**Kick-off: restaurant food delivery robot**

A rental firm wants a self-driving cart that carries dishes between kitchen and tables on mapped floors. Its units move between sites by van, are loaded by untrained staff, and get bumped daily. We plan 300 a year.

**Carrying**
- Four open levels, 15 kg each. Every level takes a half-size gastronorm pan, 325 × 265 mm and 150 mm deep.
- Guests see a display from the front; staff work a touch panel from behind, standing.

**Moving**
- 0.8 m/s, wet tiles (friction 0.3), ramps of 5 degrees, sills and dips of 8 mm.
- Stop from full speed within 0.5 m on a wet level floor.
- At most 600 long, 400 wide and 1,200 mm high. Turn on the spot within a 700 mm circle.
- At most 50 kg empty, for two people to lift. Van transport gives knocks of 5 g.
- See people and chair legs over at least 240 degrees.

**Power and interfaces**
- Six hours at an average of 64 W, from a 37 V battery.
- The firm's docks give 42 V at 3 A to two level contacts on the rear, 103 and 124 mm above the floor and at least 70 mm wide.
- Our navigation computer, 120 × 104 × 42 mm, mounts on VESA 75.
- Emergency stop: a 22 mm panel device to IEC 60947-5-1 that a passing trolley can't trip.

**Upkeep**
- Wiped down nightly; spills must not reach the electrics.
- Battery or drive wheel changed on site with hand tools in 20 minutes.

**Cost**
Works cost below €4,500, and special tooling below €15,000 in all.

We have laser cutting, press brakes, welding, machining, powder coating and assembly. Regular suppliers cover castings, mouldings, extrusions, rubber, springs, pressings, printed parts, tube work and circuit boards.

## Design

**What the floor asks**

1. **Loads.** I budget 44 kg empty. With 60 kg of food that is 104 kg, or 1,020 N. A 5 degree ramp takes 1,020 × sin 5° = 89 N, and rolling at 2% another 20 N, so climbing needs 109 N. Braking at 0.8 m/s² needs 83 N and stops the robot from 0.8 m/s in 0.4 m.

**Turning between tables**

2. **Drive wheels at mid-length, a castor near each corner.** The wheels steer by their speed difference. The farthest point from the centre is then the head's rear corner, at √(100² + 301²) = 317 mm, a circle of 634 mm. With the drive wheels 160 mm further back, two castors would do, but the front corners would sweep 877 mm.

3. **Hub motors.** On 140 mm tyres the climb needs 109/2 × 0.07 = 3.8 N m a wheel, and speeding up there at 0.2 m/s² needs 4.5 N m. A direct-drive motor gives 5 N m rated and 12 peak, and 660 deg/s is 0.8 m/s. A geared motor on the axle line would have only 78 mm between swing arm and centre line, and would add gears to wear.

**Grip without lifting the castors**

4. **The body stands on its castors; springs press the drive wheels down.** Six rigid wheels would leave the drive wheels hanging in a dip. Each motor sits on a trailing arm that lets it rise 10 mm and drop 12. Sprung castors would also follow the floor, but the trays would nod at every stop.

5. **Spring force.** The spring acts 102 mm from the pivot and the axle 68. At 4.14 N/mm and 26 mm of squeeze it gives 107.6 N, so the tyre carries 107.6 × 102/68 + 22 of dead weight = 183 N. The pivot is 45 mm above the floor, so braking unloads the tyres by 45/68 of its force and pulling loads them as much. At friction 0.3 both tyres brake with 92 N and pull with 137 N. Holding on the wet ramp needs about 178 N a tyre; at about 185 N the empty robot's front castors lift. The springs are therefore sorted to within 3%.

6. **Arm, axle and bearings.** With the spring at its shortest, a tyre carries about 280 N, 33 mm outside the arm: 9.2 N m. The 16 mm axle with its 7 mm cable bore sees about 24 MPa before the flat's loss, little for 42CrMo4. The tyre's middle lies between a 6001 and a 6003 bearing. The arm is milled aluminium, 35 mm thick, on two plastic bushes and a 10 mm stainless pin. A second pin with a rubber sleeve ends the travel both ways.

**A body with a slot round its front**

7. **Scanner inside the front.** On the deck it would take room from the lowest level. Instead a slot 50 mm high runs round the front and 215 mm along each side, which gives about 263 degrees of view. Two side members of 2 mm steel reach over it and carry the deck and the tray frames' front ends.

8. **Welded sheet steel.** Moulded panels of this size would use up the tooling budget. Panels of 1.2 mm DC01, cut and folded, need none, and the mass limit leaves room for steel. The body screws to a 4 mm S355 chassis plate that carries all running gear.

9. **Spills.** The deck sits on a foam gasket, with a silicone cord in the 2 mm joint round it. Housings keep wheel spray out of the bay.

**Four levels and a head**

10. **A tube frame on each side.** One rear mast would carry each tray as a cantilever: 147 N × 0.227 m = 33 N m, three times over. Frames of 30 × 20 × 1.5 tube hold the two lower trays ahead of and behind their middles. The front tubes lean back, so the top tray rests on them at mid-length and is held at the head's beam behind; its front half overhangs by about 240 mm.

11. **Drawn trays.** They are 312 × 454 × 15 mm in 1.5 mm S355. Folded trays would mean 3,600 corners a year to weld and grind, so the tooling money goes into one punch and die.

12. **The head overhangs the rear by 61 mm.** That leaves 377 mm of the top tray clear in front of it. Flush with the body it would leave 316, too short for the pan. Two risers lift the head 110 mm off its beam. Without them the display would end at 1,033 mm, behind a deep pan whose rim is at 1,070.

**Power, stopping and cables**

13. **Battery.** 37 V × 16 Ah = 592 Wh, from 50 cells in five staggered rows. Forty such cells would hold 474 Wh when new, but aged to 80% only 379 Wh, or 5.9 h. The pack lies across the chassis between the wheels, strapped on foam in a steel cradle. At the docks' 3 A it takes at least 5.3 h to fill. Diodes keep the bare dock contacts dead when undocked.

14. **Stop.** The button makes the motor driver brake; a hardware timer then cuts its supply after 2 s. The button stands on the head and faces up, where a palm reaches it. Sunk in the rear face, 167 mm above the floor, it would take fingers only.

15. **Leads.** Motor leads run through the hollow axles to sealed plugs under the chassis. Head leads rise inside the centre post, through a printed nylon liner that covers the sheet edges.

**Making**
- Panels, members, chassis, tray brackets, cradle, guards: laser cut, folded where needed, powder coated.
- Frames, post, beam and risers: bent or sawn tube, welded. The frames' screw holes are drilled in a jig after welding, so that distortion doesn't shift them.
- Hubs, covers, axles, pins, spring cups: turned. Swing arms: milled.
- Bought: motor stators and magnet rings, tyres, bearings, castors, battery, driver, relays, sensors, computer, displays.

**Assembly**
1. Press in the body's clinch nuts; weld and coat body, frames, post and guards; set the rivet nuts.
2. Close each hub motor on a guided arbor, as its magnets pull.
3. Fit brackets, springs, arms, motors, guards and castors to the chassis, then cradle, driver, relays, camera and scanner.
4. Fit switches, contacts, tray frames and wheel housings to the body. Lower it over the chassis and fit six M5 from below.
5. Lower the electronics plate through the deck opening; fit post and head.
6. Fit battery, deck, vent plate and trays.

For service, the battery lifts out once the deck's cord, its ten screws and the two straps are off. A motor comes out below, after the guards, its plug and two cap screws.

**Check**
- Levels, 15 kg each: strength to be tested, above all the top tray's overhanging front half. Pan: met; the least height is 185 mm for its 150, the frames stand 316 mm apart for its 265, and the top tray has 377 mm clear for its 325.
- Touch panel behind: met, with the head between 1,046 and 1,198 mm. Display in front: met. Its picture starts at 1,061 mm, so a 150 mm deep pan on the top tray, with its rim at 1,070, hides at most the lowest 9 mm.
- Size: met as drawn, 541 × 360 × 1,198 mm of 600 × 400 × 1,200. The 2 mm left in height must cover the tolerances of castors, welds and post, which are still to be added up; in turns a castor wheel can reach about 20 mm past a side. Circle: met, 634 mm. Mass: met as drawn, 44.3 kg; the brakes, nose weight and larger castors may add 5.7 kg together.
- Speed: met, 0.8 m/s. Wet level stop: braking takes 0.4 m of the 0.5, with 83 N against the tyres' 92. The 0.1 m left allows 0.12 s from signal to brake, and that delay is to be tested.
- Wet 5 degree ramp: climbing is met on an even ramp, 137 N against 109. Holding still while facing down has 92 N against 89, too thin to call, so it is to be tested. The controller holds starts there to 0.2 m/s², which takes 109 + 21 = 130 N; 0.4 would take 151. In an 8 mm dip a tyre keeps only about 109 N, so the ramp's foot is to be tested.
- Sills and dips of 8 mm: within wheel travel; laden and wet, to be tested. From rest a wet sill stops it: the front castors need 285 N against 137, and the rear ones as much. The controller then backs off and takes a run. At the front castors it backs off 0.3 m, enough to reach 0.4 m/s again: lifting one end by 8 mm takes 327 × 0.008 = 2.6 J, and at 0.4 m/s it carries 104 × 0.4²/2 = 8.3 J. At the rear castors it has only 0.11 m before the drive wheels meet a 40 mm wide sill again from behind; speeding up at 0.4 m/s² over that gives 104 × 0.4 × 0.11 = 4.6 J. How much of that the knock takes, and whether it tips the robot, is to be tested; stuck in a narrow dip, it needs a push by hand. That misses the brief: larger castors and more load on the drive tyres must be worked out together before release.
- View: met, 263 degrees of the 240 asked.
- Six hours: met. Aged to 80%, the pack holds 474 Wh and gives 474/64 = 7.4 h. Over six hours that is 474/6 = 79 W, which leaves 15 W to hold open the brakes asked for below.
- Dock contacts: met, 82 mm wide at 103 and 124 mm. The head reaches 51 mm further back than they do, so the firm must say whether its docks stand that far off the wall. VESA 75: met, four M4 screws 75 mm apart.
- Emergency stop: met as drawn. It faces up, 1,197 mm above the floor. A trolley's side meets the head's rear edge 69 mm before the button, or a tray frame 97 mm before it. Its hole is the 22.3 mm of IEC 60947-5-1; the parts list must still name that standard for the button.
- Spills, nightly wiping, daily bumps, 5 g knocks, 20-minute changes: to be tested.
- Cost: not costed. Folded panels, one press tool and bought castors and motor parts serve it. The parts list is yet to be priced against €4,500, and the tooling, chiefly the trays' punch and die, against €15,000.

Trade-offs:
- Stopping downhill on a wet ramp takes about 0.5 m from 0.4 m/s and 2 m from full speed, so ramps are mapped as slow zones; the missing brakes must shorten both.
- Standing on a ramp without power: missed. There is no holding brake, and after the stop button the laden robot creeps on down a ramp, so it must not be parked on one. Drive wheels and front castors need brakes that close without power, yet not so hard that a power cut at full speed tips it; on wet ramps the castors add 327 × 0.3 = 98 N to the tyres' 92. Their torque, their room in the hubs and a castor that takes one are to be worked out, within the 15 W.
- Standing firm: missed. Empty, it stands lightly on its front castors and can rock back when it starts or stops in reverse. A spring at the top of its band may lift them. With the food on the trays' front halves, a full stop may dip the nose. On a ramp it may go over: the front castors must move forward, and a weight in the nose hold them down when empty, both sized by a tipping sum.
- Reaching the scanner means lifting the body.

The model below has no brakes, no nose weight, no castors further forward and no cure for the narrow dip yet. All four hold up its release.

design.py (build123d, millimetres) builds the pieces and their assembly, and ends with product, the parts list, where each made piece names the folder of its shop programs. Its other words: bodies: what moves as one, the first standing still; joins: how the copies of a body hold; joints: a tree, each at 0 in the pose drawn; stops: copies that meet at the end of a range; rolls: how it runs on the floor; springs: their two ends; cables: drawn only; order: each copy with the way it comes from, and how far; show: about six seconds of the product at work; along: threaded on before the wire is fixed; carries: the load of its use; yearly: how many are made in a year; spec: the ratings, loads, sizes and flows of such a product; drives: what moves each axis; tools: tool points with their payload; tolerances: datums, sizes and fits that matter, by piece. Part 1 of 4:

FILE: design.py
"""Four-level restaurant delivery robot: a welded sheet steel base on four castors, with two hub motors on sprung swing arms between them."""
import math

from build123d import *

# The robot faces -y and its left is +x. Panels and frame tubes share the robot's origin, on the floor between the drive wheels.

# ---- Stock
SKIN, PLATE, HEAVY, CHASSIS_T = 1.2, 2, 3, 4  # sheet for panels, brackets, top plate and chassis
SKIN_R, PLATE_R = 1.2, 1.6  # inside bend radii
TUBE_W, TUBE_T, TUBE_WALL = 30, 20, 1.5
PANE_T = 2  # acrylic
SIDES = (1, -1)

# ---- Fasteners, by thread size
CLEAR = {3: 3.4, 4: 4.5, 5: 5.5, 6: 6.6, 12: 12.5}
BUTTON = {3: (5.7, 1.65, 2), 4: (7.6, 2.2, 2.5), 5: (9.5, 2.75, 3), 6: (10.5, 3.3, 4)}  # ISO 7380: head, height, key
CAP = {5: (8.5, 4)}  # ISO 4762: head, key
SUNK = {3: (6.72, 2), 6: (13.44, 4)}  # ISO 10642: head, key
CLINCH = {3: (4.2, 6.3, 1.5), 4: (5.4, 7.9, 2), 5: (6.4, 8.7, 2), 6: (8.7, 11, 4)}  # shank, body, height
RIVET_NUT = {3: (5, 8, 0.8, 12, 3.7, 7.5), 5: (7, 10, 1, 12, 5.6, 5.5)}  # hole, head, head height, depth, neck bore, thread
FLANGE_NUT_H, LOCK_NUT_H = 4.6, 6  # M4 flange nuts, serrated and with a nylon ring
CLINCH_SHANK, STANDOFF_D, STANDOFF_H, STUD_L, STUD_HOLE, WASHER_T = 0.9, 4.2, 8, 12, 6, 0.5

# ---- Body
WIDTH, LENGTH, HEIGHT = 360, 480, 1198
SIDE, END = WIDTH / 2, LENGTH / 2
IN_X, IN_Y = SIDE - SKIN, END - SKIN
SKIRT_Z, SLOT_Z, SLOT_TOP, DECK_Z = 97, 195, 245, 342
FRONT_R, REAR_R, RETURN_W = 20, 4, 12
SHELL_SEAM = -200  # butt welded over the side members and ground flush, as one deep U would strike the press brake
SLOT_END, WEDGE_X, WEDGE_Y, WEDGE_LAND = -25, 40, -146, 5
LIDAR_Y, LIDAR_HOLE = -184, 66
LIDAR_HEAD_D, LIDAR_SEAL = 48, (80, 46.5, 2)  # a foam collar under the slot's floor hugs the head: outside, bore, thickness
FRONT_WINDOW, FRONT_WINDOW_Z = (80, 30), 125
REAR_WINDOW, REAR_WINDOW_Z = (68, 40), 184
PANE_LAP = 6  # bonded margin behind the panel
SPEAKER_Z, SPEAKER_STUD, SPEAKER_HOLE, SPEAKER_PITCH, SPEAKER_GRID = (SLOT_Z + SLOT_TOP) / 2, 29, 2.5, 6, (7, 5)  # behind the lidar
DECK_X, DECK_FRONT, DECK_REAR, DECK_R, DECK_INSET, DECK_END_SCREW = 155, -120, 200, 6, 9, 50
DECK_Y = (DECK_FRONT + DECK_REAR) / 2
DECK_GAP, DECK_CORD = 2, 3  # a white sponge cord fills the joint round the deck, so that spills stay on top
LEDGE_SCREW_YS = (DECK_FRONT + DECK_INSET, DECK_Y, DECK_REAR - DECK_INSET)  # sunk flush and painted
DECK_SCREWS = [(s * (DECK_X - DECK_INSET), y) for s in SIDES for y in LEDGE_SCREW_YS] + [(s * DECK_END_SCREW, y) for y in LEDGE_SCREW_YS[::-2] for s in SIDES]
LEDGE_X, LEDGE_Z = 138, DECK_Z - HEAVY  # flanges under the deck
DECK_SEAT, GASKET_T = LEDGE_Z + RIVET_NUT[3][2], 1.2  # the deck seats on its nuts' heads and squeezes the foam by a third
MEMBER_FRONT, MEMBER_NOSE, MEMBER_REAR, MEMBER_SLOT_END, MEMBER_SLOT_R = -215, -196, 234, -12, 8
FOOT_X, ARCH_Y, ARCH_Z = 157, 85, 116
CROSS_FLANGE, CROSS_WEB, CROSS_FRONT = 34, 55, -138
BODY_SCREWS = [(s * 166, y) for s in SIDES for y in (-122, 122, 224)]
BODY_HOLE, BODY_WASHER = 9, (15, 5.3, 2)  # the welded body may stray 2 each way on the chassis

# ---- Rear face
TAB_X, TAB_Z = 60, 58
VENT, VENT_Z, VENT_OPENING = (190, 84), 284, (174, 61)
VENT_SCREWS = [(s * 89, VENT_Z + dz) for s in SIDES for dz in (-36, 36)]
VENT_HOLE, VENT_PITCH, VENT_GRID, VENT_GRID_Z = 3, 5, (35, 5), 265
PANEL_HOLE = 22.3  # IEC 60947-5-1 hole of 22.3
POWER_AT, SOCKET_AT, SOCKET_D = (-112, 176), (-77, 176), 12
SONARS, SONAR_D = [(s * 15, 75) for s in SIDES], 18
CONTACT_Z, CONTACT_PITCH, CONTACT, CONTACT_H, CONTACT_CROWN = 113.5, 21, (82, 11), 9, 240
CONTACT_SCREW_X, CONTACT_THREAD, CONTACT_DRILL = 14, 5.7, 6.7
CONTACT_RIM, RIM_H = (88, 16), 2
CARRIER, CARRIER_T, CARRIER_STUD, TERMINAL_T = (110, 43), 4, 49, 0.6
RECEIVER_Z, AERIAL_AT = 174, [(s * 17, 196) for s in SIDES]

# ---- Chassis
FLOOR_Z = SKIRT_Z + CHASSIS_T
CHASSIS_GAP, CHASSIS_NOTCH = 2, (118, 210)  # notch: width and front edge
WHEEL_NOTCH = (120, 77)  # inner edge and half length
HOUSING_X, HOUSING_Z, HOUSING_FLANGE = 118, 158, 20  # keeps what the wheels throw up out of the bay
HOUSING_STUDS = [(e * 60, HOUSING_Z + 11) for e in SIDES]
INLET_Y, INLET_SLOT, INLET_PITCH, INLETS = -134, (40, 4), 9, 9  # the fan draws its air in here, between the castors
GUARD_IN, GUARD_OUT, GUARD_Y, GUARD_Z, GUARD_FLANGE = 40, 175, 83, 32, 19
GUARD_SCREW_X, GUARD_SCREW_Y = (60, 140), 94
TIE, TIE_SLOT = (120, 12), (72, 4)
BOX_FRONT, BOX_FLANGE = 172, 19
BOX_SCREWS = [(s * 71, y) for s in SIDES for y in (206, 228)]
CASTOR_X, CASTOR_Y, CASTOR_D, CASTOR_W, CASTOR_TRAIL, CASTOR_HOOD, CASTOR_SHOULDER = 142, 182, 65, 28, 26, 30, 18
CASTORS = [(s * CASTOR_X, e * CASTOR_Y) for e in (-1, 1) for s in SIDES]
CASTOR_AXLE = CASTOR_D / 2 - SKIRT_Z
MOTOR_SOCKETS, MOTOR_SOCKET_D, MOTOR_PLUG_L = [(s * 25, 66) for s in SIDES], 16, 18  # each lead lies in a quarter circle of 48 from plug to axle

# ---- Hub motor, along its own z with the outboard side up
TYRE_D, TYRE_W, TYRE_SHOULDER, WHEEL_X = 140, 44, 11, 146.5
AXLE_Z = TYRE_D / 2
RIM_D, RIM_HALF, RING_D, RING_SEAT, ROOM_D, ROOM_END = 116, 18, 104, 10, 98, 14
HUB_BOSS_D, HUB_BOSS_END, HUB_RELIEF_D, HUB_RELIEF_END, END_PLAY = 40, 25, 23, 23, 0.25
HUB_DISC_D, HUB_DISC_H = 92, 1
OUTER_BEARING, INNER_BEARING = (12, 17.1, 28, 8), (17, 22.8, 35, 10)  # 6001 and 6003: bore, inner ring, outside, width
COVER_D, COVER_T, PILOT_H, COVER_BOSS_D, COVER_BOSS_END, COVER_LIP_D = 115.6, 4, 2.5, 42, -10, 29
COVER_BORE, COVER_WALL = 17.6, 1.4  # a gap seal round the axle, in front of the bearing's own seal
SEAT_FIT = 0.014  # N7 and retaining compound: the outer rings turn under the load, in warm aluminium
COVER_CIRCLE, COVER_SCREWS, COVER_THREAD, COVER_DRILL = 110, 6, 8, 10
STATOR_D, STACK, RING_L, STATOR_FIT = 93, 20, 22, 0.03
AXLE_D, AXLE_END, SEAT_START, COLLAR_D, COLLAR_END = 16, -71, -24, 21, -2
AXLE_PLAY = 0.012  # g6: the inner rings stand still, and slide on
AXLE_BORE, AXLE_BORE_END, LEAD_HOLE, LEAD_Z, CLAMP_FLAT, STATOR_FLAT = 7, -3, 5, -6, 6.5, 7
MOTOR_LEAD, LEAD_IN = 5.5, 0.5

# ---- Suspension. The body stands on its four castors
ARM_X, ARM_T, ARM_L, PIVOT_Z, BUMP, DROOP = 96, 35, 68, 45, 8.5, 10  # the wheel rises 10 and drops 12
ARM_RISE = AXLE_Z - PIVOT_Z  # the swing arm's origin is its pivot
ARM_TOP, ARM_NOSE, CLAMP_Z, CLAMP_ROOM, ARM_CORNER = 39, 11, 19, 24, 4.5
ARM_TAIL, TAIL_TOP, TAIL_SLOPE = 119, 28, (81, 88)  # the tail steps down to pass under the spring cup
BUSH_D, BUSH_L, BUSH_FLANGE, BUSH_FLANGE_T, BUSH_LEAD_IN = 12, 10, 18, 1, 0.3
PIN_D, PIN_PLAY, PIN_HEAD, PIN_HEAD_T, GROOVE_D, GROOVE_W, PIN_TIP, PIN_LEAD_IN = 10, 0.03, 14, 2.5, 8, 1.05, 2.5, 1
RELIEF_D, RELIEF_W = 9.6, 0.9  # under the pin's head
STOP_R, STOP_ANGLE, SLEEVE_D, SLOT_PLAY = 27, 55, 16, 0.6
SLEEVE_L = ARM_T + 2 * BUSH_FLANGE_T
STOP_PIN = (STOP_R * math.cos(math.radians(STOP_ANGLE)), STOP_R * math.sin(math.radians(STOP_ANGLE)))
BRACKET_W, BRACKET_R, BRACKET_SPAN, BRACKET_LOW, BRACKET_SCREWS = 43.7, 4.5, (-12, 28), -13, (-3, 19)
BRACKET_DOWELS, BRACKET_DOWEL = [(10, -7), (-10, 23)], (4, 8)  # they set the wheel's toe within 0.2 degrees
DOWEL_PLAY = 0.1  # dowels are pressed into the chassis; the brackets slip over them
PIN_GRIP = BRACKET_W + 0.3
CAP_L, CAP_T, CAP_SCREW, CAP_THREAD = 38, 10, 13, 12
SPRING_WIRE, SPRING_D, SPRING_COILS, SPRING_FREE, SPRING_FITTED = 2.6, 25, 10, 84, 58  # 4.14 N/mm, 108 N as fitted
SPRING_ARM, SEAT_D, SEAT_DEPTH, DRAIN_D = 102, SPRING_D + 1, 4, 6  # a round seat in the tail, and one in the cup
SPRINGS, SPRING_Z = [(s * ARM_X, SPRING_ARM - ARM_L) for s in SIDES], PIVOT_Z + TAIL_TOP - SEAT_DEPTH
CUP_D, CUP_BORE, CUP_FLANGE, CUP_WALL, CUP_PLAY = 37, 33, 42, 2, 0.4  # the spring holds the cup's flange against the chassis from below
CUP_DEPTH = SPRING_Z + SPRING_FITTED - SKIRT_Z

BATTERY, BATTERY_Y, BATTERY_SOCKET = (210, 80, 95), -41, (-78, 18)  # it lifts straight out under the deck
CRADLE_T, CRADLE_RISE, CRADLE_H, CRADLE_FEET = 1.5, 12, 28, 56  # its floor bridges the pivot brackets' nuts and screws, under the whole pack
PAD, PAD_W, PAD_SQUEEZE = 8, 20, 2.4  # a foam strip under each strap; both press with 105 N
BATTERY_Z, STRAP_Z = FLOOR_Z + CRADLE_RISE + PAD - PAD_SQUEEZE, FLOOR_Z + CRADLE_T
STRAP_XS, STRAP_W, STRAP_R, STRAP_FOOT, STRAP_SCREW_Y = (45, -45), 20, 3, 59, 52
STRAP_HALF, STRAP_H = BATTERY[1] / 2 + PLATE + 0.3, BATTERY_Z - STRAP_Z + BATTERY[2] + PLATE
DRIVER, DRIVER_Y = (150, 97, 31), 149
DRIVER_SCREWS = [(s * 69, DRIVER_Y + e * 24) for s in SIDES for e in SIDES]
STAND_X, STAND_FOOT, STAND_W, STAND_Z, LIDAR_CIRCLE = 40, 59, 52, 154, 40
STAND_SCREWS = [(s * 51, LIDAR_Y + e * 15) for s in SIDES for e in SIDES]
CAMERA, CAMERA_BACK, CAMERA_SCREW_X = (76, 20, 24), -213, 22.5
CAMERA_BRACKET_SCREWS = [(s * 18, CAMERA_BACK + 16) for s in SIDES]
PILLARS, PILLAR_H = [(s * x, y) for s in SIDES for x, y in ((68, 26), (125, 174))], 100
SHELF_X, SHELF_FRONT, SHELF_REAR, SHELF_Z = 135, 20, 180, FLOOR_Z + PILLAR_H
SHELF_TOP, BOARD_Z = SHELF_Z + PLATE, SHELF_Z + STANDOFF_H
FAN, FAN_T, FAN_PITCH, FAN_BORE, FAN_Z, FAN_TAB = 60, 15, 50, 57, 244, 72
COMPUTER, COMPUTER_AT, COMPUTER_PITCH = (120, 104, 42), (75, 86), 75  # VESA 75
COMPUTER_PORTS = {"supply": (-22, 10), "controller": (-2, 10), "lidar": (18, 10), "depth camera": (38, 10),
                  "ceiling camera": (-22, 26), "network": (-2, 26), "aerials": (28, 26)}  # across and up its rear face
FUSE_AT, FLANGE, FLANGE_PITCH = (-24, 33), (14, 60, 3), 52
RELAYS, RESISTORS = [(s * 55, 52) for s in SIDES], [(s * 98, 150) for s in SIDES]  # motor relay and brake resistor, then the two for the precharge
BRAKE_RELAY_Y = 36
RESISTOR, RESISTOR_FOOT, RESISTOR_HOLE, RESISTOR_TAG = (16, 50, 16), (29, 11, 2), (10.7, 19.85), 31  # as the HS50
BOARD_T, BOARD_INSET, BOARD_HOLE = 1.6, 4.5, 3.2
POWER_BOARD, POWER_BOARD_AT = (116, 80), (-93, 108)  # both boards lie with their length along y
CONTROL_BOARD, CONTROL_BOARD_AT = (112, 64), (-19, 103)
POWER_PLUGS = {"battery": (42, 33), "contacts": (20, 33), "socket": (2, 33), "button": (-14, 33), "head": (-28, 33), "fan": (-42, 33),
               "computer": (-10, -33), "lidar": (-25, -33), "controller": (-40, -33)}
CONTROL_PLUGS = {"supply": (-33, 26), "stop": (-14, 26), "relay": (4, 26), "driver": (24, 26),
                 "dock": (-28, -26), "left sonar": (-12, -26), "right sonar": (4, -26), "computer": (22, -26), "charger": (38, -26)}

# ---- Side frames, post and trays
FRAME_OUT = 178
FRAME_X, FRAME_IN = FRAME_OUT - TUBE_T / 2, FRAME_OUT - TUBE_T
FRAME_TOP, FRAME_REAR, KNUCKLE_R = 990, 238, 40  # the tight corner is a solid knuckle
KNUCKLE_Y, KNUCKLE_Z, LEG_FRONT = FRAME_REAR - KNUCKLE_R, FRAME_TOP - KNUCKLE_R, FRAME_REAR - TUBE_W
BOW_FOOT, BOW_LEAN, BOW_STRAIGHT = -216, 12, 60
BOW_BENDS = [(2200, 8), (500, 16), (120, 54)]  # centre-line radius and angle
BOW_STUB, STUB_PLAY = 14, 1.5  # the foot goes into a notch of the top plate
RAIL_BOLTS = (-130, 18, 166)  # countersunk in the rail's top
RAIL_BUSH, RAIL_ROOM, RAIL_VENT = 16, 10, (90, 3)  # bushes welded through the rail, their holes in the top plate, and a vent for welding
POST_W, POST_Y, CROSS_REAR = 40, FRAME_REAR - TUBE_T / 2, FRAME_REAR - TUBE_T
POST_FOOT, POST_SCREWS, POST_HOLE = 282, (292, 308), 6.6  # driven through the vent's opening; the wide holes set the post's height
BEAM_Z, BEAM_END = 902, FRAME_IN - 2
DUCT, DUCT_HOLE, ACCESS_D = (28, 14), (30.5, 16.5), 10.5  # a cable way that passes RJ45 and USB plugs, and the way in for screws
LINER_WALL, LINER_COLLAR, LINER_TONGUE, TIE_Z, TIE_W = 1, 2, 10, 6, 2.5  # heights over the head's floor
MOUNT_X = FRAME_IN - RIVET_NUT[5][2]  # brackets bear on the heads of the rivet nuts
MOUNT_Y = FRAME_REAR - TUBE_T - RIVET_NUT[5][2]
TRAY_W, TRAY_L, TRAY_H, TRAY_T, TRAY_FRONT_R, TRAY_REAR_R, TRAY_EDGE_R = 312, 454, 15, 1.5, 25, 12, 4.5
TRAY_ZS, TRAY_Y, TRAY_KG = (530, 732, 919), MOUNT_Y - 0.5 - TRAY_L / 2, 15
BRACKET_WIDE, BRACKET_REACH, BRACKET_DROP, BRACKET_HOLE, BRACKET_EAR, BEAM_BRACKET_X = 18, 30, 17, 10, 8, 136
BRACKET_STUD, TRAY_STUD_L = (19, 13), 8  # in from the frame, and to the side of the screw
SCREW_SLOT, STUD_SLOT = (9, 6), (12, STUD_HOLE)  # trays and beam are set 2 each way along the frames and 3 each way across

# ---- Head
HEAD_W, HEAD_Y, HEAD_Z, HEAD_TOP, HEAD_R = 200, 217, 1047, 1158, 6
HEAD_OUTLINE = [(301, HEAD_Z), (HEAD_Y + 40, HEAD_TOP), (HEAD_Y - 40, HEAD_TOP), (141, HEAD_Z)]
HEAD_SIDE_X, HEAD_FLANGE, HEAD_SEAT, HEAD_BOLT_X = HEAD_W / 2 - 1, 15, (70, 4), 53
HEAD_RISE = 110  # shows the face over a deep pan on the top tray
HEAD_FLOOR_Z = BEAM_Z + TUBE_W + HEAD_RISE + HEAD_SEAT[1]
HEAD_FLOOR_TOP = HEAD_FLOOR_Z + PLATE
HEAD_SCREW_X, HEAD_SCREW_YS = 90.5, (165, 275)
SCREEN_UP, GLASS, DISPLAY, DISPLAY_VIEW = 58, (186, 102, 1.1), (165, 100, 5), (154, 86)  # 7 inch panel
GLASS_R = (3, 6)  # corners of the face glass and the touch glass
TAIL_X, TAIL_SLOT = 87.5, (3, 16)  # under the touch glass, for its lead
TURRET_D, TURRET_BORE, TURRET_H, TURRET_PANE = 70, 50, HEIGHT - HEAD_TOP, 64
TURRET_CIRCLE, TURRET_THREAD, TURRET_DRILL, TOP_CAMERA_SCREW, TOP_CAMERA_HOLE = 60, 7, 9, 14, 14
HEAD_BUTTON_X, HEAD_BUTTON_D = -66, 19
STOP_X, STOP_TRAVEL = 66, 5  # the emergency stop faces up, for a palm
INTERFACE, INTERFACE_Y = (100, 56), 186

LOW, HIGH = (Align.CENTER, Align.CENTER, Align.MIN), (Align.CENTER, Align.CENTER, Align.MAX)
WAYS = {"+x": (1, 0, 0), "-x": (-1, 0, 0), "+y": (0, 1, 0), "-y": (0, -1, 0), "+z": (0, 0, 1), "-z": (0, 0, -1)}


# ---- Shared geometry
def place(x, y, z, way="+z"):
    """A place whose z points the given way; its x stays along the robot's x where it can."""
    return Plane((x, y, z), x_dir=(0, 1, 0) if "x" in way else (1, 0, 0), z_dir=WAYS[way]).location


def across(s):
    return "+x" if s > 0 else "-x"


def circle_of(diameter, count):
    return [(diameter / 2 * math.cos(k * math.tau / count), diameter / 2 * math.sin(k * math.tau / count)) for k in range(count)]


def corners(size, inset, centre=(0, 0)):
    return [(centre[0] + s * (size[0] / 2 - inset), centre[1] + e * (size[1] / 2 - inset)) for s in SIDES for e in SIDES]


def beside(points, distance):
    """The parallel of a polyline, on its left."""
    ways = [(Vector(b) - Vector(a)).normalized() for a, b in zip(points, points[1:])]
    left = [Vector(-w.Y, w.X) for w in ways]
    mitres = [left[0], *((a + b) / (1 + a.dot(b)) for a, b in zip(left, left[1:])), left[-1]]
    return [(p[0] + distance * m.X, p[1] + distance * m.Y) for p, m in zip(points, mitres)]


def rounded(points, radii=0):
    """A polygon with one corner radius, or one for each corner."""
    radii = radii if isinstance(radii, list) else [radii] * len(points)
    if sum(a[0] * b[1] - a[1] * b[0] for a, b in zip(points, points[1:] + points[:1])) < 0:
        points, radii = points[::-1], radii[::-1]
    with BuildSketch() as outline:
        Polygon(*points, align=None)
        for point, radius in zip(points, radii):
            if radius:
                fillet(outline.vertices().sort_by_distance(point)[0], radius)
    return outline.sketch


def bent(points, thickness, radii):
    """The section of a bent sheet that lies on the left of the points, with its inside radii."""
    radii = radii if isinstance(radii, list) else [radii] * (len(points) - 2)
    lefts = [(Vector(b) - Vector(a)).cross(Vector(c) - Vector(b)).Z > 0 for a, b, c in zip(points, points[1:], points[2:])]
    near = [0, *(r + thickness * left for r, left in zip(radii, lefts)), 0]
    far = [0, *(r + thickness * (not left) for r, left in zip(radii, lefts)), 0]
    return rounded(points + beside(points, thickness)[::-1], near + far[::-1])


def tube_section(width, depth):
    with BuildSketch() as section:
        RectangleRounded(width, depth, TUBE_WALL)
        Rectangle(width - 2 * TUBE_WALL, depth - 2 * TUBE_WALL, mode=Mode.SUBTRACT)
    return section.sketch


def hat(half, foot, low, high, thickness, radius):
    """A top-hat section: feet on low, the crown's outside at high and half wide."""
    return bent([(-foot, low), (thickness - half, low), (thickness - half, high - thickness), (half - thickness, high - thickness), (half - thickness, low), (foot, low)], thickness, radius)


def bow_stations():
    """The bow's centre line from its foot: y, z and lean at each end of a straight. The first straight makes up the height."""
    lean, steps = BOW_LEAN, []
    for radius, angle in BOW_BENDS:
        steps.append((BOW_STRAIGHT, lean, lean))
        steps.append((2 * radius * math.sin(math.radians(angle / 2)), lean + angle / 2, lean + angle))
        lean += angle
    rise = sum(chord * math.cos(math.radians(way)) for chord, way, _ in steps[1:])
    steps[0] = (BOW_STUB + (FRAME_TOP - TUBE_W / 2 - DECK_Z - rise) / math.cos(math.radians(BOW_LEAN)), BOW_LEAN, BOW_LEAN)
    stations = [(BOW_FOOT - BOW_STUB * math.sin(math.radians(BOW_LEAN)), DECK_Z - BOW_STUB * math.cos(math.radians(BOW_LEAN)), BOW_LEAN)]
    for chord, way, lean in steps:
        y, z, _ = stations[-1]
        stations.append((y + chord * math.sin(math.radians(way)), z + chord * math.cos(math.radians(way)), lean))
    return stations + [(KNUCKLE_Y, FRAME_TOP - TUBE_W / 2, 90)]


def bow_line():
    stations = bow_stations()
    with BuildLine(Plane.YZ) as line:
        for k, (a, b) in enumerate(zip(stations, stations[1:])):
            if k % 2:
                RadiusArc(a[:2], b[:2], BOW_BENDS[k // 2][0])
            else:
                Line(a[:2], b[:2])
    return line.wire()


def head_face(front):
    """The plane of a screen on the outside of the hood."""
    (y0, z0), (y1, z1) = (HEAD_OUTLINE[3], HEAD_OUTLINE[2]) if front else HEAD_OUTLINE[:2]
    up, right = Vector(0, y1 - y0, z1 - z0).normalized(), Vector(1 if front else -1, 0, 0)
    return Plane(Vector(0, y0, z0) + up * SCREEN_UP, x_dir=right, z_dir=right.cross(up))


WEDGE = [(-IN_X, SLOT_END), (-WEDGE_X, WEDGE_Y), (WEDGE_X, WEDGE_Y), (IN_X, SLOT_END)]
WEDGE_BACK = [(x, y + WEDGE_LAND) for x, y in WEDGE]
BOW_HOLES = [(round(bow_line().edges().sort_by(Axis.Z).filter_by(lambda e, z=z: e.bounding_box().max.Z > z)[0].intersect(Plane.XY.offset(z)).vertices()[0].Y, 1), z)
             for z in (level - BRACKET_HOLE for level in TRAY_ZS)]
LEG_HOLES = [(POST_Y - BRACKET_STUD[1], z - BRACKET_HOLE) for z in (*TRAY_ZS[:2], BEAM_Z)]
BEAM_HOLES = [(s * BEAM_BRACKET_X, TRAY_ZS[2] - BRACKET_HOLE) for s in SIDES]
RAIL_FRONT = BOW_FOOT + TUBE_W / 2 / math.cos(math.radians(BOW_LEAN))
GUARD_SCREWS = [(s * x, e * GUARD_SCREW_Y) for s in SIDES for x in GUARD_SCREW_X for e in SIDES]
STRAP_SCREWS = [(x, BATTERY_Y + e * STRAP_SCREW_Y) for x in STRAP_XS for e in SIDES]
CRADLE_SCREWS = [(0, BATTERY_Y + e * STRAP_SCREW_Y) for e in SIDES]
RAIL_SCREWS = [(s * FRAME_X, y) for s in SIDES for y in RAIL_BOLTS]
PIVOT_SCREWS = [(s * ARM_X, y - ARM_L) for s in SIDES for y in BRACKET_SCREWS]
PIVOT_DOWELS = [(s * ARM_X + x, y - ARM_L) for s in SIDES for x, y in BRACKET_DOWELS]
RELAY_SCREWS = [(x, y + e * FLANGE_PITCH / 2) for x, y in RELAYS for e in SIDES] + [(e * FLANGE_PITCH / 2, BRAKE_RELAY_Y) for e in SIDES]
CHASSIS_TAPS = GUARD_SCREWS + BOX_SCREWS + STRAP_SCREWS + CRADLE_SCREWS + DRIVER_SCREWS + STAND_SCREWS + CAMERA_BRACKET_SCREWS + PILLARS + RELAY_SCREWS
BOARD_POSTS = corners(POWER_BOARD[::-1], BOARD_INSET, POWER_BOARD_AT) + corners(CONTROL_BOARD[::-1], BOARD_INSET, CONTROL_BOARD_AT)
INTERFACE_POSTS = corners(INTERFACE, BOARD_INSET, (0, INTERFACE_Y))
COMPUTER_SCREWS = corners((COMPUTER_PITCH, COMPUTER_PITCH), 0, COMPUTER_AT)
FLANGE_SCREWS = [(FUSE_AT[0] + e * FLANGE_PITCH / 2, FUSE_AT[1]) for e in SIDES]
RESISTOR_SCREWS = [(x + e * RESISTOR_HOLE[0], y + e * RESISTOR_HOLE[1]) for x, y in RESISTORS for e in SIDES]
FAN_SCREWS = corners((FAN_PITCH, FAN_PITCH), 0, (0, FAN_Z))
CONTACT_SCREWS = corners((2 * CONTACT_SCREW_X, CONTACT_PITCH), 0)
HEAD_SCREWS = [(s * HEAD_SCREW_X, y) for s in SIDES for y in HEAD_SCREW_YS]
HOOD_SCREWS = [(x, HEAD_Y + y) for x, y in circle_of(TURRET_CIRCLE, 3) + [(s * TOP_CAMERA_SCREW, 0) for s in SIDES]]
HUB_SEAT_R, COVER_SEAT_R = (OUTER_BEARING[2] - SEAT_FIT) / 2, (INNER_BEARING[2] - SEAT_FIT) / 2
HUB_PROFILE = [(0, HUB_RELIEF_END), (HUB_RELIEF_D / 2, HUB_RELIEF_END), (HUB_RELIEF_D / 2, ROOM_END + OUTER_BEARING[3] + END_PLAY),
               (HUB_SEAT_R, ROOM_END + OUTER_BEARING[3] + END_PLAY), (HUB_SEAT_R, ROOM_END + LEAD_IN), (HUB_SEAT_R + LEAD_IN, ROOM_END),
               (ROOM_D / 2, ROOM_END), (ROOM_D / 2, RING_SEAT), (RING_D / 2, RING_SEAT), (RING_D / 2, LEAD_IN - RIM_HALF), (RING_D / 2 + LEAD_IN, -RIM_HALF),
               (RIM_D / 2, -RIM_HALF), (RIM_D / 2, RIM_HALF - 1), (RIM_D / 2 - 1, RIM_HALF), (HUB_DISC_D / 2 + HUB_DISC_H, RIM_HALF),
               (HUB_DISC_D / 2, RIM_HALF + HUB_DISC_H), (HUB_BOSS_D / 2, RIM_HALF + HUB_DISC_H), (HUB_BOSS_D / 2, HUB_BOSS_END - 1), (HUB_BOSS_D / 2 - 1, HUB_BOSS_END), (0, HUB_BOSS_END)]
PILOT_R, PILOT_END, INNER_SEAT = RING_D / 2 - 0.015, PILOT_H - RIM_HALF, COVER_BOSS_END - INNER_BEARING[3]
COVER_PROFILE = [(COVER_BORE / 2, -RIM_HALF - COVER_T), (COVER_D / 2, -RIM_HALF - COVER_T), (COVER_D / 2, -RIM_HALF), (PILOT_R, -RIM_HALF),
                 (PILOT_R, PILOT_END - LEAD_IN), (PILOT_R - LEAD_IN, PILOT_END), (COVER_BOSS_D / 2, PILOT_END), (COVER_BOSS_D / 2, COVER_BOSS_END - LEAD_IN),
                 (COVER_BOSS_D / 2 - LEAD_IN, COVER_BOSS_END), (COVER_SEAT_R + LEAD_IN, COVER_BOSS_END), (COVER_SEAT_R, COVER_BOSS_END - LEAD_IN),
                 (COVER_SEAT_R, INNER_SEAT), (COVER_LIP_D / 2, INNER_SEAT), (COVER_LIP_D / 2, COVER_WALL - RIM_HALF - COVER_T), (COVER_BORE / 2, COVER_WALL - RIM_HALF - COVER_T)]
INNER_R, STATOR_R, OUTER_R, AXLE_TIP = (INNER_BEARING[0] - AXLE_PLAY) / 2, (AXLE_D + STATOR_FIT) / 2, (OUTER_BEARING[0] - AXLE_PLAY) / 2, ROOM_END + OUTER_BEARING[3]
CLAMP_R = (AXLE_D - PIN_PLAY) / 2
AXLE_PROFILE = [(0, AXLE_END), (CLAMP_R - LEAD_IN, AXLE_END), (CLAMP_R, AXLE_END + LEAD_IN), (CLAMP_R, SEAT_START - 1), (INNER_R, SEAT_START),
                (INNER_R, COVER_BOSS_END), (COLLAR_D / 2, COVER_BOSS_END), (COLLAR_D / 2, COLLAR_END), (STATOR_R, COLLAR_END), (STATOR_R, ROOM_END - LEAD_IN),
                (STATOR_R - LEAD_IN, ROOM_END), (OUTER_R, ROOM_END), (OUTER_R, AXLE_TIP - LEAD_IN), (OUTER_R - LEAD_IN, AXLE_TIP), (0, AXLE_TIP)]
AXLE_FLATS = [(CLAMP_FLAT, ARM_X - WHEEL_X - ARM_T / 2 - 0.1, ARM_X - WHEEL_X + ARM_T / 2 + 0.1), (STATOR_FLAT, COLLAR_END + 1, ROOM_END)]  # height, from, to
PIN_R, PIN_END = (PIN_D - PIN_PLAY) / 2, PIN_GRIP + GROOVE_W + PIN_TIP
PIN_PROFILE = [(0, -PIN_HEAD_T), (PIN_HEAD / 2, -PIN_HEAD_T), (PIN_HEAD / 2, 0), (RELIEF_D / 2, 0), (RELIEF_D / 2, RELIEF_W), (PIN_R, RELIEF_W),
               (PIN_R, PIN_GRIP), (GROOVE_D / 2, PIN_GRIP), (GROOVE_D / 2, PIN_GRIP + GROOVE_W), (PIN_R, PIN_GRIP + GROOVE_W), (PIN_R, PIN_END - PIN_LEAD_IN), (PIN_R - PIN_LEAD_IN, PIN_END), (0, PIN_END)]
CUP_PROFILE = [(0, CUP_DEPTH), (SEAT_D / 2, CUP_DEPTH), (SEAT_D / 2, CUP_DEPTH - SEAT_DEPTH), (CUP_BORE / 2, CUP_DEPTH - 2 * SEAT_DEPTH), (CUP_BORE / 2, -CUP_WALL),
               (CUP_FLANGE / 2, -CUP_WALL), (CUP_FLANGE / 2, 0), (CUP_D / 2, 0), (CUP_D / 2, CUP_DEPTH + HEAVY - 1), (CUP_D / 2 - 1, CUP_DEPTH + HEAVY), (0, CUP_DEPTH + HEAVY)]
TURRET_PROFILE = [(TURRET_BORE / 2, 0), (TURRET_D / 2, 0), (TURRET_D / 2, TURRET_H - LEAD_IN), (TURRET_D / 2 - LEAD_IN, TURRET_H), (TURRET_PANE / 2, TURRET_H),
                  (TURRET_PANE / 2, TURRET_H - PANE_T), (TURRET_BORE / 2, TURRET_H - PANE_T)]


# ---- Body panels
def make_shell():
    """The lower front, round both corners."""
    plan = [(-SIDE, SHELL_SEAM), (-SIDE, -END), (SIDE, -END), (SIDE, SHELL_SEAM)]
    with BuildPart() as shell:
        extrude(Plane.XY.offset(SKIRT_Z) * bent(plan, SKIN, FRONT_R - SKIN), SLOT_Z - SKIRT_Z)
        with Locations((0, -END, FRONT_WINDOW_Z)):
            Box(FRONT_WINDOW[0], 4 * SKIN, FRONT_WINDOW[1], mode=Mode.SUBTRACT)
    return shell.part


def side_panel(s):
    opening = [(-END, SKIRT_Z), (SHELL_SEAM, SKIRT_Z), (SHELL_SEAM, SLOT_Z), (SLOT_END, SLOT_Z), (SLOT_END, SLOT_TOP), (-END, SLOT_TOP)]
    with BuildPart() as panel:
        extrude(Plane.XY.offset(SKIRT_Z) * bent([(SIDE, -END), (SIDE, END), (SIDE - RETURN_W, END)], SKIN, REAR_R - SKIN), DECK_Z - SKIRT_Z)
        extrude(Plane.YZ * rounded(opening), WIDTH, mode=Mode.SUBTRACT)
        if s < 0:
            mirror(about=Plane.YZ, mode=Mode.REPLACE)
    return panel.part


def make_left_side_panel():
    return side_panel(1)


def make_right_side_panel():
    return side_panel(-1)


def make_brow():
    """The upper front and the roof of the lidar slot."""
    with BuildPart() as brow:
        extrude(Plane.YZ * bent([(-END, DECK_Z), (-END, SLOT_TOP), (WEDGE_BACK[0][1], SLOT_TOP)], SKIN, SKIN_R), IN_X, both=True)
        extrude(rounded(WEDGE_BACK), DECK_Z, mode=Mode.SUBTRACT)
    return brow.part


def make_slot_floor():
    with BuildPart() as floor:
        extrude(Plane.XY.offset(SLOT_Z) * rounded([(IN_X, -IN_Y), (-IN_X, -IN_Y), *WEDGE_BACK], [FRONT_R - SKIN] * 2 + [0] * 4), -SKIN)
        with Locations((0, LIDAR_Y, SLOT_Z)):
            Hole(LIDAR_HOLE / 2)
    return floor.part


def make_lidar_seal():
    return ring(*LIDAR_SEAL)


def make_slot_wall():
    with BuildPart() as wall:
        extrude(Plane.XY.offset(SLOT_Z) * bent(WEDGE, SKIN, SKIN_R), SLOT_TOP - SLOT_Z)
        with BuildSketch(Plane.XZ.offset(-WEDGE_Y)):
            with Locations((0, SPEAKER_Z)), GridLocations(SPEAKER_PITCH, SPEAKER_PITCH, *SPEAKER_GRID):
                Circle(SPEAKER_HOLE / 2)
        extrude(amount=-SKIN, mode=Mode.SUBTRACT)
    return wall.part


def make_rear_panel():
    x = SIDE - RETURN_W
    with BuildPart() as panel:
        with BuildSketch(Plane.XZ.offset(-END)):
            add(rounded([(x, DECK_Z), (-x, DECK_Z), (-x, SKIRT_Z), (-TAB_X, SKIRT_Z), (-TAB_X, TAB_Z), (TAB_X, TAB_Z), (TAB_X, SKIRT_Z), (x, SKIRT_Z)]))
            with Locations((0, VENT_Z)):
                RectangleRounded(*VENT_OPENING, 4, mode=Mode.SUBTRACT)
            with Locations((0, REAR_WINDOW_Z)):
                Rectangle(*REAR_WINDOW, mode=Mode.SUBTRACT)
            with Locations((0, CONTACT_Z)), GridLocations(0, CONTACT_PITCH, 1, 2):
                SlotOverall(CONTACT_RIM[0] + 0.4, CONTACT_RIM[1] + 0.4, mode=Mode.SUBTRACT)
            for spots, d in ((VENT_SCREWS, CLINCH[3][0]), ([POWER_AT], PANEL_HOLE), ([SOCKET_AT], SOCKET_D + 0.2), (SONARS, SONAR_D + 0.3)):
                with Locations(*spots):
                    Circle(d / 2, mode=Mode.SUBTRACT)
        extrude(amount=SKIN)
    return panel.part


def make_vent_plate():
    with BuildPart() as plate:
        with BuildSketch():
            RectangleRounded(*VENT, 2)
            with Locations(*[(x, z - VENT_Z) for x, z in VENT_SCREWS]):
                Circle(CLEAR[3] / 2, mode=Mode.SUBTRACT)
            with Locations((0, VENT_GRID_Z - VENT_Z)), GridLocations(VENT_PITCH, VENT_PITCH, *VENT_GRID):
                Circle(VENT_HOLE / 2, mode=Mode.SUBTRACT)
        extrude(amount=SKIN)
    return plate.part


def ring(outside, inside, height, lead_in=0):
    with BuildPart() as part:
        Cylinder(outside / 2, height, align=LOW)
        Hole(inside / 2)
        if lead_in:
            chamfer(part.edges().filter_by(GeomType.CIRCLE), lead_in)
    return part.part


def side_member(s):
    """Two uprights and the cantilever that carries the deck over the lidar slot."""
    bend = PLATE + PLATE_R + 0.5
    with BuildPart() as member:
        extrude(Plane.XZ.offset(-MEMBER_REAR) * bent([(FOOT_X, FLOOR_Z), (IN_X, FLOOR_Z), (IN_X, LEDGE_Z), (LEDGE_X, LEDGE_Z)], PLATE, PLATE_R), MEMBER_REAR - MEMBER_FRONT)
        with BuildSketch(Plane.YZ):
            add(rounded([(-END, SLOT_Z - SKIN), (MEMBER_SLOT_END, SLOT_Z - SKIN), (MEMBER_SLOT_END, SLOT_TOP + SKIN), (MEMBER_NOSE, SLOT_TOP + SKIN),
                         (MEMBER_NOSE, DECK_Z), (-END, DECK_Z)], [0, MEMBER_SLOT_R, MEMBER_SLOT_R, 0, 0, 0]))
            add(rounded([(-ARCH_Y, SKIRT_Z), (ARCH_Y, SKIRT_Z), (ARCH_Y, ARCH_Z), (-ARCH_Y, ARCH_Z)], [0, 0, 10, 10]))
            add(rounded([(45, SLOT_Z), (190, SLOT_Z), (190, 295), (45, 295)], 20))
        extrude(amount=SIDE, mode=Mode.SUBTRACT)
        with Locations(*[(FRAME_X, y, LEDGE_Z) for y in RAIL_BOLTS]):
            Hole(CLINCH[6][0] / 2, bend)
        with Locations(*[(DECK_X - DECK_INSET, y, LEDGE_Z) for y in LEDGE_SCREW_YS]):
            Hole(RIVET_NUT[3][0] / 2, bend)
        with Locations(*[(x, y, FLOOR_Z + PLATE) for x, y in BODY_SCREWS if x > 0]):
            Hole(CLINCH[5][0] / 2, bend)
        if s < 0:
            mirror(about=Plane.YZ, mode=Mode.REPLACE)
    return member.part


def make_left_side_member():
    return side_member(1)


def make_right_side_member():
    return side_member(-1)


def make_cross_member():
    """An angle under each end of the deck; its origin is the heel."""
    with BuildPart() as member:
        extrude(Plane.YZ * bent([(0, -CROSS_WEB), (0, 0), (-CROSS_FLANGE, 0)], PLATE, PLATE_R), LEDGE_X, both=True)
        with Locations(*[place(0, 0, z - LEDGE_Z, "+y") for z in POST_SCREWS]):
            Hole(CLINCH[5][0] / 2)
        with Locations(*[(s * DECK_END_SCREW, LEDGE_SCREW_YS[-1] - CROSS_REAR) for s in SIDES]):
            Hole(RIVET_NUT[3][0] / 2, 2 * PLATE)
    return member.part


def deck_plan(inset):
    """The opening in the top plate, made smaller all round."""
    with BuildSketch() as plan:
        with Locations((0, DECK_Y)):
            RectangleRounded(2 * (DECK_X - inset), DECK_REAR - DECK_FRONT - 2 * inset, DECK_R - inset)
    return plan.sketch


def make_top_plate():
    notch, heel, toe, post = FRAME_IN - STUB_PLAY, RAIL_FRONT + STUB_PLAY, 2 * BOW_FOOT - RAIL_FRONT - STUB_PLAY - 0.5, POST_W / 2 + 0.5
    half = [(post, CROSS_REAR - 0.5), (post, IN_Y), (IN_X, IN_Y), (IN_X, heel), (notch, heel), (notch, toe), (IN_X, toe), (IN_X, -IN_Y)]
    radii = [0, 0, REAR_R - SKIN, 0, 0, 0, 0, 0]
    with BuildPart() as plate:
        with BuildSketch(Plane.XY.offset(LEDGE_Z)):
            add(rounded(half + [(-x, y) for x, y in half[::-1]], radii + radii[::-1]))
            add(deck_plan(0), mode=Mode.SUBTRACT)
        extrude(amount=HEAVY)
        with Locations(*[(x, y, DECK_Z) for x, y in RAIL_SCREWS]):
            Hole(RAIL_ROOM / 2)
    return plate.part


def make_deck_gasket():
    """Fills the room under the deck's rim, from the ledges' edges out to the cord."""
    with BuildPart() as gasket:
        with BuildSketch():
            add(deck_plan(DECK_CORD))
            with Locations((0, DECK_Y)):
                RectangleRounded(2 * LEDGE_X + 1, CROSS_REAR - CROSS_FRONT - 2 * CROSS_FLANGE + 1, 1, mode=Mode.SUBTRACT)
            with Locations(*DECK_SCREWS):
                Circle(RIVET_NUT[3][1] / 2 + 0.25, mode=Mode.SUBTRACT)
        extrude(amount=GASKET_T)
    return gasket.part


def make_deck_cord():
    """At its free size; the deck's edge squeezes it by a third."""
    with BuildPart() as cord:
        extrude(deck_plan(0), DECK_CORD)
        extrude(deck_plan(DECK_CORD), DECK_CORD, mode=Mode.SUBTRACT)
    return cord.part


def make_deck():
    with BuildPart() as deck:
        extrude(deck_plan(DECK_GAP), PLATE)
        with Locations(*[(x, y, PLATE) for x, y in DECK_SCREWS]):
            CounterSinkHole(CLEAR[3] / 2, SUNK[3][0] / 2, counter_sink_angle=90)
    return deck.part


def pane(window):
    with BuildPart() as part:
        with BuildSketch():
            RectangleRounded(window[0] + 2 * PANE_LAP, window[1] + 2 * PANE_LAP, 3)
        extrude(amount=PANE_T)
    return part.part


def make_front_window():
    return pane(FRONT_WINDOW)


def make_rear_window():
    return pane(REAR_WINDOW)


def make_contact_carrier():
    with BuildPart() as carrier:
        with BuildSketch():
            RectangleRounded(*CARRIER, 3)
        extrude(amount=-CARRIER_T)
        with BuildSketch():
            with GridLocations(0, CONTACT_PITCH, 1, 2):
                SlotOverall(*CONTACT_RIM)
        extrude(amount=RIM_H)
        with Locations(*CONTACT_SCREWS):
            Hole(CLEAR[3] / 2)
        with GridLocations(2 * CARRIER_STUD, 0, 2, 1):
            Hole(STUD_HOLE / 2)
    return carrier.part


def make_charge_contact():
    with BuildPart() as contact:
        with BuildSketch():
            SlotOverall(*CONTACT)
        extrude(amount=CONTACT_H + 1)
        with Locations((0, 0, CONTACT_H - CONTACT_CROWN)):
            Cylinder(CONTACT_CROWN, CONTACT[0], rotation=(90, 0, 0), mode=Mode.INTERSECT)
        with GridLocations(2 * CONTACT_SCREW_X, 0, 2, 1):
            Cylinder(1.5, CONTACT_THREAD, align=LOW, mode=Mode.SUBTRACT)
            Cylinder(1.25, CONTACT_DRILL, align=LOW, mode=Mode.SUBTRACT)
    return contact.part


# ---- Chassis
def make_chassis():
    x, y, notch = IN_X - CHASSIS_GAP, IN_Y - CHASSIS_GAP, CHASSIS_NOTCH[0] / 2
    inner, reach = WHEEL_NOTCH
    half = [(x, -y), (x, -reach), (inner, -reach), (inner, reach), (x, reach), (x, y), (notch, y), (notch, CHASSIS_NOTCH[1])]
    radii = [FRONT_R - SKIN, 2, 4, 4, 2, REAR_R, 1, 3]
    with BuildPart() as chassis:
        with BuildSketch():
            add(rounded(half + [(-a, b) for a, b in half[::-1]], radii + radii[::-1]))
            with Locations((0, INLET_Y)), GridLocations(INLET_PITCH, 0, INLETS, 1):
                SlotOverall(*INLET_SLOT, rotation=90, mode=Mode.SUBTRACT)
            for spots, d in ((CASTORS, CLEAR[12]), (SPRINGS, CUP_D + CUP_PLAY), (MOTOR_SOCKETS, MOTOR_SOCKET_D + 0.2), (BODY_SCREWS, BODY_HOLE), (PIVOT_SCREWS, CLINCH[6][0]),
                             (PIVOT_DOWELS, BRACKET_DOWEL[0]), (CHASSIS_TAPS, 4), (RESISTOR_SCREWS, 3)):
                with Locations(*spots):
                    Circle(d / 2, mode=Mode.SUBTRACT)
        extrude(amount=CHASSIS_T)
    return chassis.part

def make_wheel_housing():
    """Covers a drive wheel. It stands on the chassis, and the side member closes its open side."""
    half, wall, bend = ARCH_Y - 0.5, IN_X - PLATE, SKIN + SKIN_R
    neck, inner, outer, corner = HOUSING_Z - bend - 0.5, HOUSING_X + bend + 0.5, wall - bend - 0.5, HOUSING_X + SKIN + 0.5
    with BuildPart() as housing:
        section = [(wall, HOUSING_Z + HOUSING_FLANGE), (wall, HOUSING_Z - SKIN), (HOUSING_X + SKIN, HOUSING_Z - SKIN), (HOUSING_X + SKIN, FLOOR_Z)]
        extrude(Plane.XZ * bent(section[::-1], SKIN, SKIN_R), half - bend - 0.5, both=True)
        extrude(Plane.YZ.offset(inner) * bent([(half, neck), (half, HOUSING_Z), (-half, HOUSING_Z), (-half, neck)], SKIN, SKIN_R), outer - inner)
        with Locations((HOUSING_X + SKIN / 2, 0, FLOOR_Z)):  # below the bends the walls close their corners
            Box(SKIN, 2 * half, neck - FLOOR_Z, align=LOW)
        with Locations(*[((corner + wall) / 2, e * (half - SKIN / 2), FLOOR_Z) for e in SIDES]):
            Box(wall - corner, SKIN, neck - FLOOR_Z, align=LOW)
        with Locations(*[place(wall, y, z, "+x") for y, z in HOUSING_STUDS]):
            Hole(STUD_HOLE / 2, 2 * SKIN)
    return housing.part


def make_wheel_guard():
    neck, wall = SKIRT_Z - PLATE - PLATE_R - 0.5, GUARD_Y - PLATE
    with BuildPart() as guard:
        extrude(Plane.XY.offset(GUARD_Z) * bent([(GUARD_IN, -GUARD_Y), (GUARD_OUT, -GUARD_Y), (GUARD_OUT, GUARD_Y), (GUARD_IN, GUARD_Y)], PLATE, PLATE_R), neck - GUARD_Z)
        with Locations((GUARD_OUT - PLATE / 2, 0, neck)):  # the outer wall rises to the chassis
            Box(PLATE, 2 * (wall - 2 * PLATE), SKIRT_Z - neck, align=LOW)
        flange = extrude(Plane.YZ.offset(GUARD_IN + 10) * bent([(GUARD_Y + GUARD_FLANGE, SKIRT_Z), (wall, SKIRT_Z), (wall, neck)], PLATE, PLATE_R), GUARD_OUT - GUARD_IN - 25)
        mirror(flange, Plane.XZ)
        with Locations(*[(x, y, SKIRT_Z) for x, y in GUARD_SCREWS if x > 0]):
            Hole(CLEAR[4] / 2 + 0.25, 2 * PLATE)
    return guard.part


def make_guard_tie():
    with BuildPart() as tie:
        with BuildSketch():
            RectangleRounded(*TIE, 1)
            SlotOverall(*TIE_SLOT, mode=Mode.SUBTRACT)
        extrude(amount=PLATE)
    return tie.part


def make_sensor_box():
    """Closes the room behind the rear tab."""
    rear, neck = IN_Y - CHASSIS_GAP, BOX_FRONT + PLATE + PLATE_R + 0.5
    with BuildPart() as box:
        section = [(TAB_X + BOX_FLANGE, SKIRT_Z), (TAB_X - PLATE, SKIRT_Z), (TAB_X - PLATE, TAB_Z + PLATE)]
        extrude(Plane.XZ.offset(-rear) * bent(section + [(-x, z) for x, z in section[::-1]], PLATE, PLATE_R), rear - neck)
        extrude(Plane.YZ * bent([(BOX_FRONT, SKIRT_Z - 0.5), (BOX_FRONT, TAB_Z), (neck, TAB_Z)], PLATE, PLATE_R), TAB_X - PLATE - PLATE_R - 1, both=True)
        with Locations(*[(x, y, SKIRT_Z) for x, y in BOX_SCREWS]):
            Hole(CLEAR[4] / 2 + 0.25, 2 * PLATE)
    return box.part


def make_battery_cradle():
    """A low top hat whose crown runs on to both ends of the pack, and is folded up there."""
    half, floor = BATTERY[0] / 2 + CRADLE_T + 0.5, CRADLE_RISE - CRADLE_T
    with BuildPart() as cradle:
        extrude(Plane.YZ * hat(BATTERY[1] / 2, STRAP_FOOT, 0, CRADLE_RISE, CRADLE_T, CRADLE_T), CRADLE_FEET, both=True)
        ends = [(-half, floor + CRADLE_H), (-half, floor), (half, floor), (half, floor + CRADLE_H)]
        extrude(Plane.XZ * bent(ends, CRADLE_T, CRADLE_T), BATTERY[1] / 2 - 2 * CRADLE_T - 0.5, both=True)
        with Locations(*[(x, y - BATTERY_Y) for x, y in STRAP_SCREWS + CRADLE_SCREWS]):
            Hole(CLEAR[4] / 2 + 0.25)
    return cradle.part


def make_battery_pad():
    with BuildPart() as pad:
        with BuildSketch():
            RectangleRounded(PAD_W, BATTERY[1] - 6, 3)
        extrude(amount=PAD)
    return pad.part


def make_battery_strap():
    with BuildPart() as strap:
        extrude(Plane.YZ * hat(STRAP_HALF, STRAP_FOOT, 0, STRAP_H, PLATE, STRAP_R), STRAP_W / 2, both=True)
        with GridLocations(0, 2 * STRAP_SCREW_Y, 1, 2):
            Hole(CLEAR[4] / 2 + 0.25)
    return strap.part


def make_lidar_stand():
    with BuildPart() as stand:
        extrude(Plane.XZ * hat(STAND_X, STAND_FOOT, 0, STAND_Z - FLOOR_Z, PLATE, PLATE_R), STAND_W / 2, both=True)
        with Locations(*[(x, y - LIDAR_Y) for x, y in STAND_SCREWS]):
            Hole(CLEAR[4] / 2 + 0.25)
        with Locations(*circle_of(LIDAR_CIRCLE, 3)):
            Hole(CLEAR[3] / 2)
    return stand.part


def make_camera_bracket():
    height = FRONT_WINDOW_Z - FLOOR_Z
    with BuildPart() as bracket:
        extrude(Plane.YZ * bent([(0, height + 10), (0, 0), (25, 0)], PLATE, PLATE_R), CAMERA_SCREW_X + 8, both=True)
        with Locations(*[(x, y - CAMERA_BACK) for x, y in CAMERA_BRACKET_SCREWS]):
            Hole(CLEAR[4] / 2)
        with Locations(*[place(s * CAMERA_SCREW_X, 0, height, "-y") for s in SIDES]):
            Hole(CLEAR[3] / 2)
    return bracket.part


def make_electronics_plate():
    neck = SHELF_REAR - PLATE - 2 * PLATE
    with BuildPart() as plate:
        extrude(rounded([(-SHELF_X, SHELF_FRONT), (SHELF_X, SHELF_FRONT), (SHELF_X, SHELF_REAR), (FAN_TAB / 2 + 3, SHELF_REAR), (FAN_TAB / 2 + 3, neck),
                         (-FAN_TAB / 2 - 3, neck), (-FAN_TAB / 2 - 3, SHELF_REAR), (-SHELF_X, SHELF_REAR)], [5, 5, 5, 1, 1, 1, 1, 5]), PLATE)
        extrude(Plane.YZ * bent([(neck, 0), (SHELF_REAR, 0), (SHELF_REAR, FAN_Z - SHELF_Z + FAN_TAB / 2)], PLATE, PLATE), FAN_TAB / 2, both=True)
        for spots, d in ((PILLARS + COMPUTER_SCREWS, CLEAR[4]), (BOARD_POSTS, STANDOFF_D), (FLANGE_SCREWS, CLINCH[4][0])):
            with Locations(*spots):
                Hole(d / 2)
        for spots, d in (([(0, FAN_Z)], FAN_BORE), (FAN_SCREWS, CLINCH[3][0])):
            with Locations(*[place(x, SHELF_REAR, z - SHELF_Z, "+y") for x, z in spots]):
                Hole(d / 2, 2 * PLATE)
    return plate.part


def bare_board(size):
    with BuildPart() as board:
        with BuildSketch():
            Rectangle(*size)
            with Locations(*corners(size, BOARD_INSET)):
                Circle(BOARD_HOLE / 2, mode=Mode.SUBTRACT)
        extrude(amount=BOARD_T)
    return board.part


def make_power_board():
    return bare_board(POWER_BOARD)


def make_controller_board():
    return bare_board(CONTROL_BOARD)


# ---- Suspension
def make_pivot_bracket():
    top, half = SKIRT_Z - PIVOT_Z, BRACKET_W / 2
    with BuildPart() as bracket:
        extrude(Plane.XZ.offset(-BRACKET_SPAN[1]) * bent([(half, BRACKET_LOW), (half, top), (-half, top), (-half, BRACKET_LOW)], HEAVY, BRACKET_R), BRACKET_SPAN[1] - BRACKET_SPAN[0])
        with Locations(*[(0, y, top) for y in BRACKET_SCREWS]):
            Hole(CLEAR[6] / 2)
        with Locations(*[(x, y, top) for x, y in BRACKET_DOWELS]):
            Hole((BRACKET_DOWEL[0] + DOWEL_PLAY) / 2)
        with Locations(*[place(s * half, y, z, across(s)) for s in SIDES for y, z in ((0, 0), STOP_PIN)]):
            CounterSinkHole(PIN_D / 2, PIN_D / 2 + LEAD_IN, 2 * HEAVY, 90)
    return bracket.part


def arm_section():
    room = ARM_L - CLAMP_ROOM
    outline = [(4, ARM_TOP), (TAIL_SLOPE[0], ARM_TOP), (TAIL_SLOPE[1], TAIL_TOP), (ARM_TAIL, TAIL_TOP), (ARM_TAIL, CLAMP_Z), (room, CLAMP_Z), (room, -ARM_NOSE),
               (-ARM_NOSE, -ARM_NOSE), (-ARM_NOSE, 5)]
    play = math.degrees(SLOT_PLAY / 2 / STOP_R)
    with BuildSketch(Plane.YZ) as section:
        add(rounded(outline, [10, 4, ARM_CORNER, 2, 2, ARM_CORNER, 8, ARM_NOSE, 12]))
        with Locations((ARM_L, CLAMP_Z)):
            SlotCenterToCenter(2 * (ARM_RISE - CLAMP_Z), AXLE_D, rotation=90, mode=Mode.SUBTRACT)
        SlotArc(Edge.make_circle(STOP_R, start_angle=STOP_ANGLE - BUMP + play, end_angle=STOP_ANGLE + DROOP - play), SLEEVE_D + SLOT_PLAY, mode=Mode.SUBTRACT)
        Circle(BUSH_D / 2, mode=Mode.SUBTRACT)
    return section.sketch.face()


def make_swing_arm():
    """Serves on either side."""
    with BuildPart() as arm:
        extrude(arm_section(), ARM_T / 2, both=True)
        chamfer(arm.edges().filter_by(GeomType.CIRCLE).filter_by(lambda e: e.is_closed), BUSH_LEAD_IN)
        with Locations(*[(0, ARM_L + e * CAP_SCREW, CLAMP_Z) for e in SIDES]):
            Hole(2.1)
            Cylinder(2.5, CAP_THREAD, align=LOW, mode=Mode.SUBTRACT)
        with Locations((0, SPRING_ARM, TAIL_TOP)):
            CounterBoreHole(DRAIN_D / 2, SEAT_D / 2, SEAT_DEPTH)
    return arm.part


def make_suspension_spring():
    return ring(SPRING_D, SPRING_D - 2 * SPRING_WIRE, SPRING_FITTED)


def make_spring_cup():
    return turned(CUP_PROFILE)


def make_axle_cap():
    with BuildPart() as cap:
        Box(ARM_T, CAP_L, CAP_T, align=HIGH)
        with GridLocations(0, 2 * CAP_SCREW, 1, 2):
            Hole(CLEAR[5] / 2)
    return cap.part


def turned(profile):
    with BuildPart() as part:
        revolve(Plane.XZ * rounded(profile), Axis.Z)
    return part.part


def make_arm_pin():
    return turned(PIN_PROFILE)


def make_stop_sleeve():
    return ring(SLEEVE_D, PIN_D, SLEEVE_L)


# ---- Hub motor
def make_wheel_hub():
    with BuildPart() as hub:
        revolve(Plane.XZ * rounded(HUB_PROFILE), Axis.Z)
        with Locations(*[(x, y, -RIM_HALF) for x, y in circle_of(COVER_CIRCLE, COVER_SCREWS)]):
            Cylinder(1.5, COVER_THREAD, align=LOW, mode=Mode.SUBTRACT)
            Cylinder(1.25, COVER_DRILL, align=LOW, mode=Mode.SUBTRACT)
    return hub.part


def make_hub_cover():
    with BuildPart() as cover:
        revolve(Plane.XZ * rounded(COVER_PROFILE), Axis.Z)
        with Locations(*circle_of(COVER_CIRCLE, COVER_SCREWS)):
            Cylinder(CLEAR[3] / 2, 2 * TYRE_W, mode=Mode.SUBTRACT)
    return cover.part
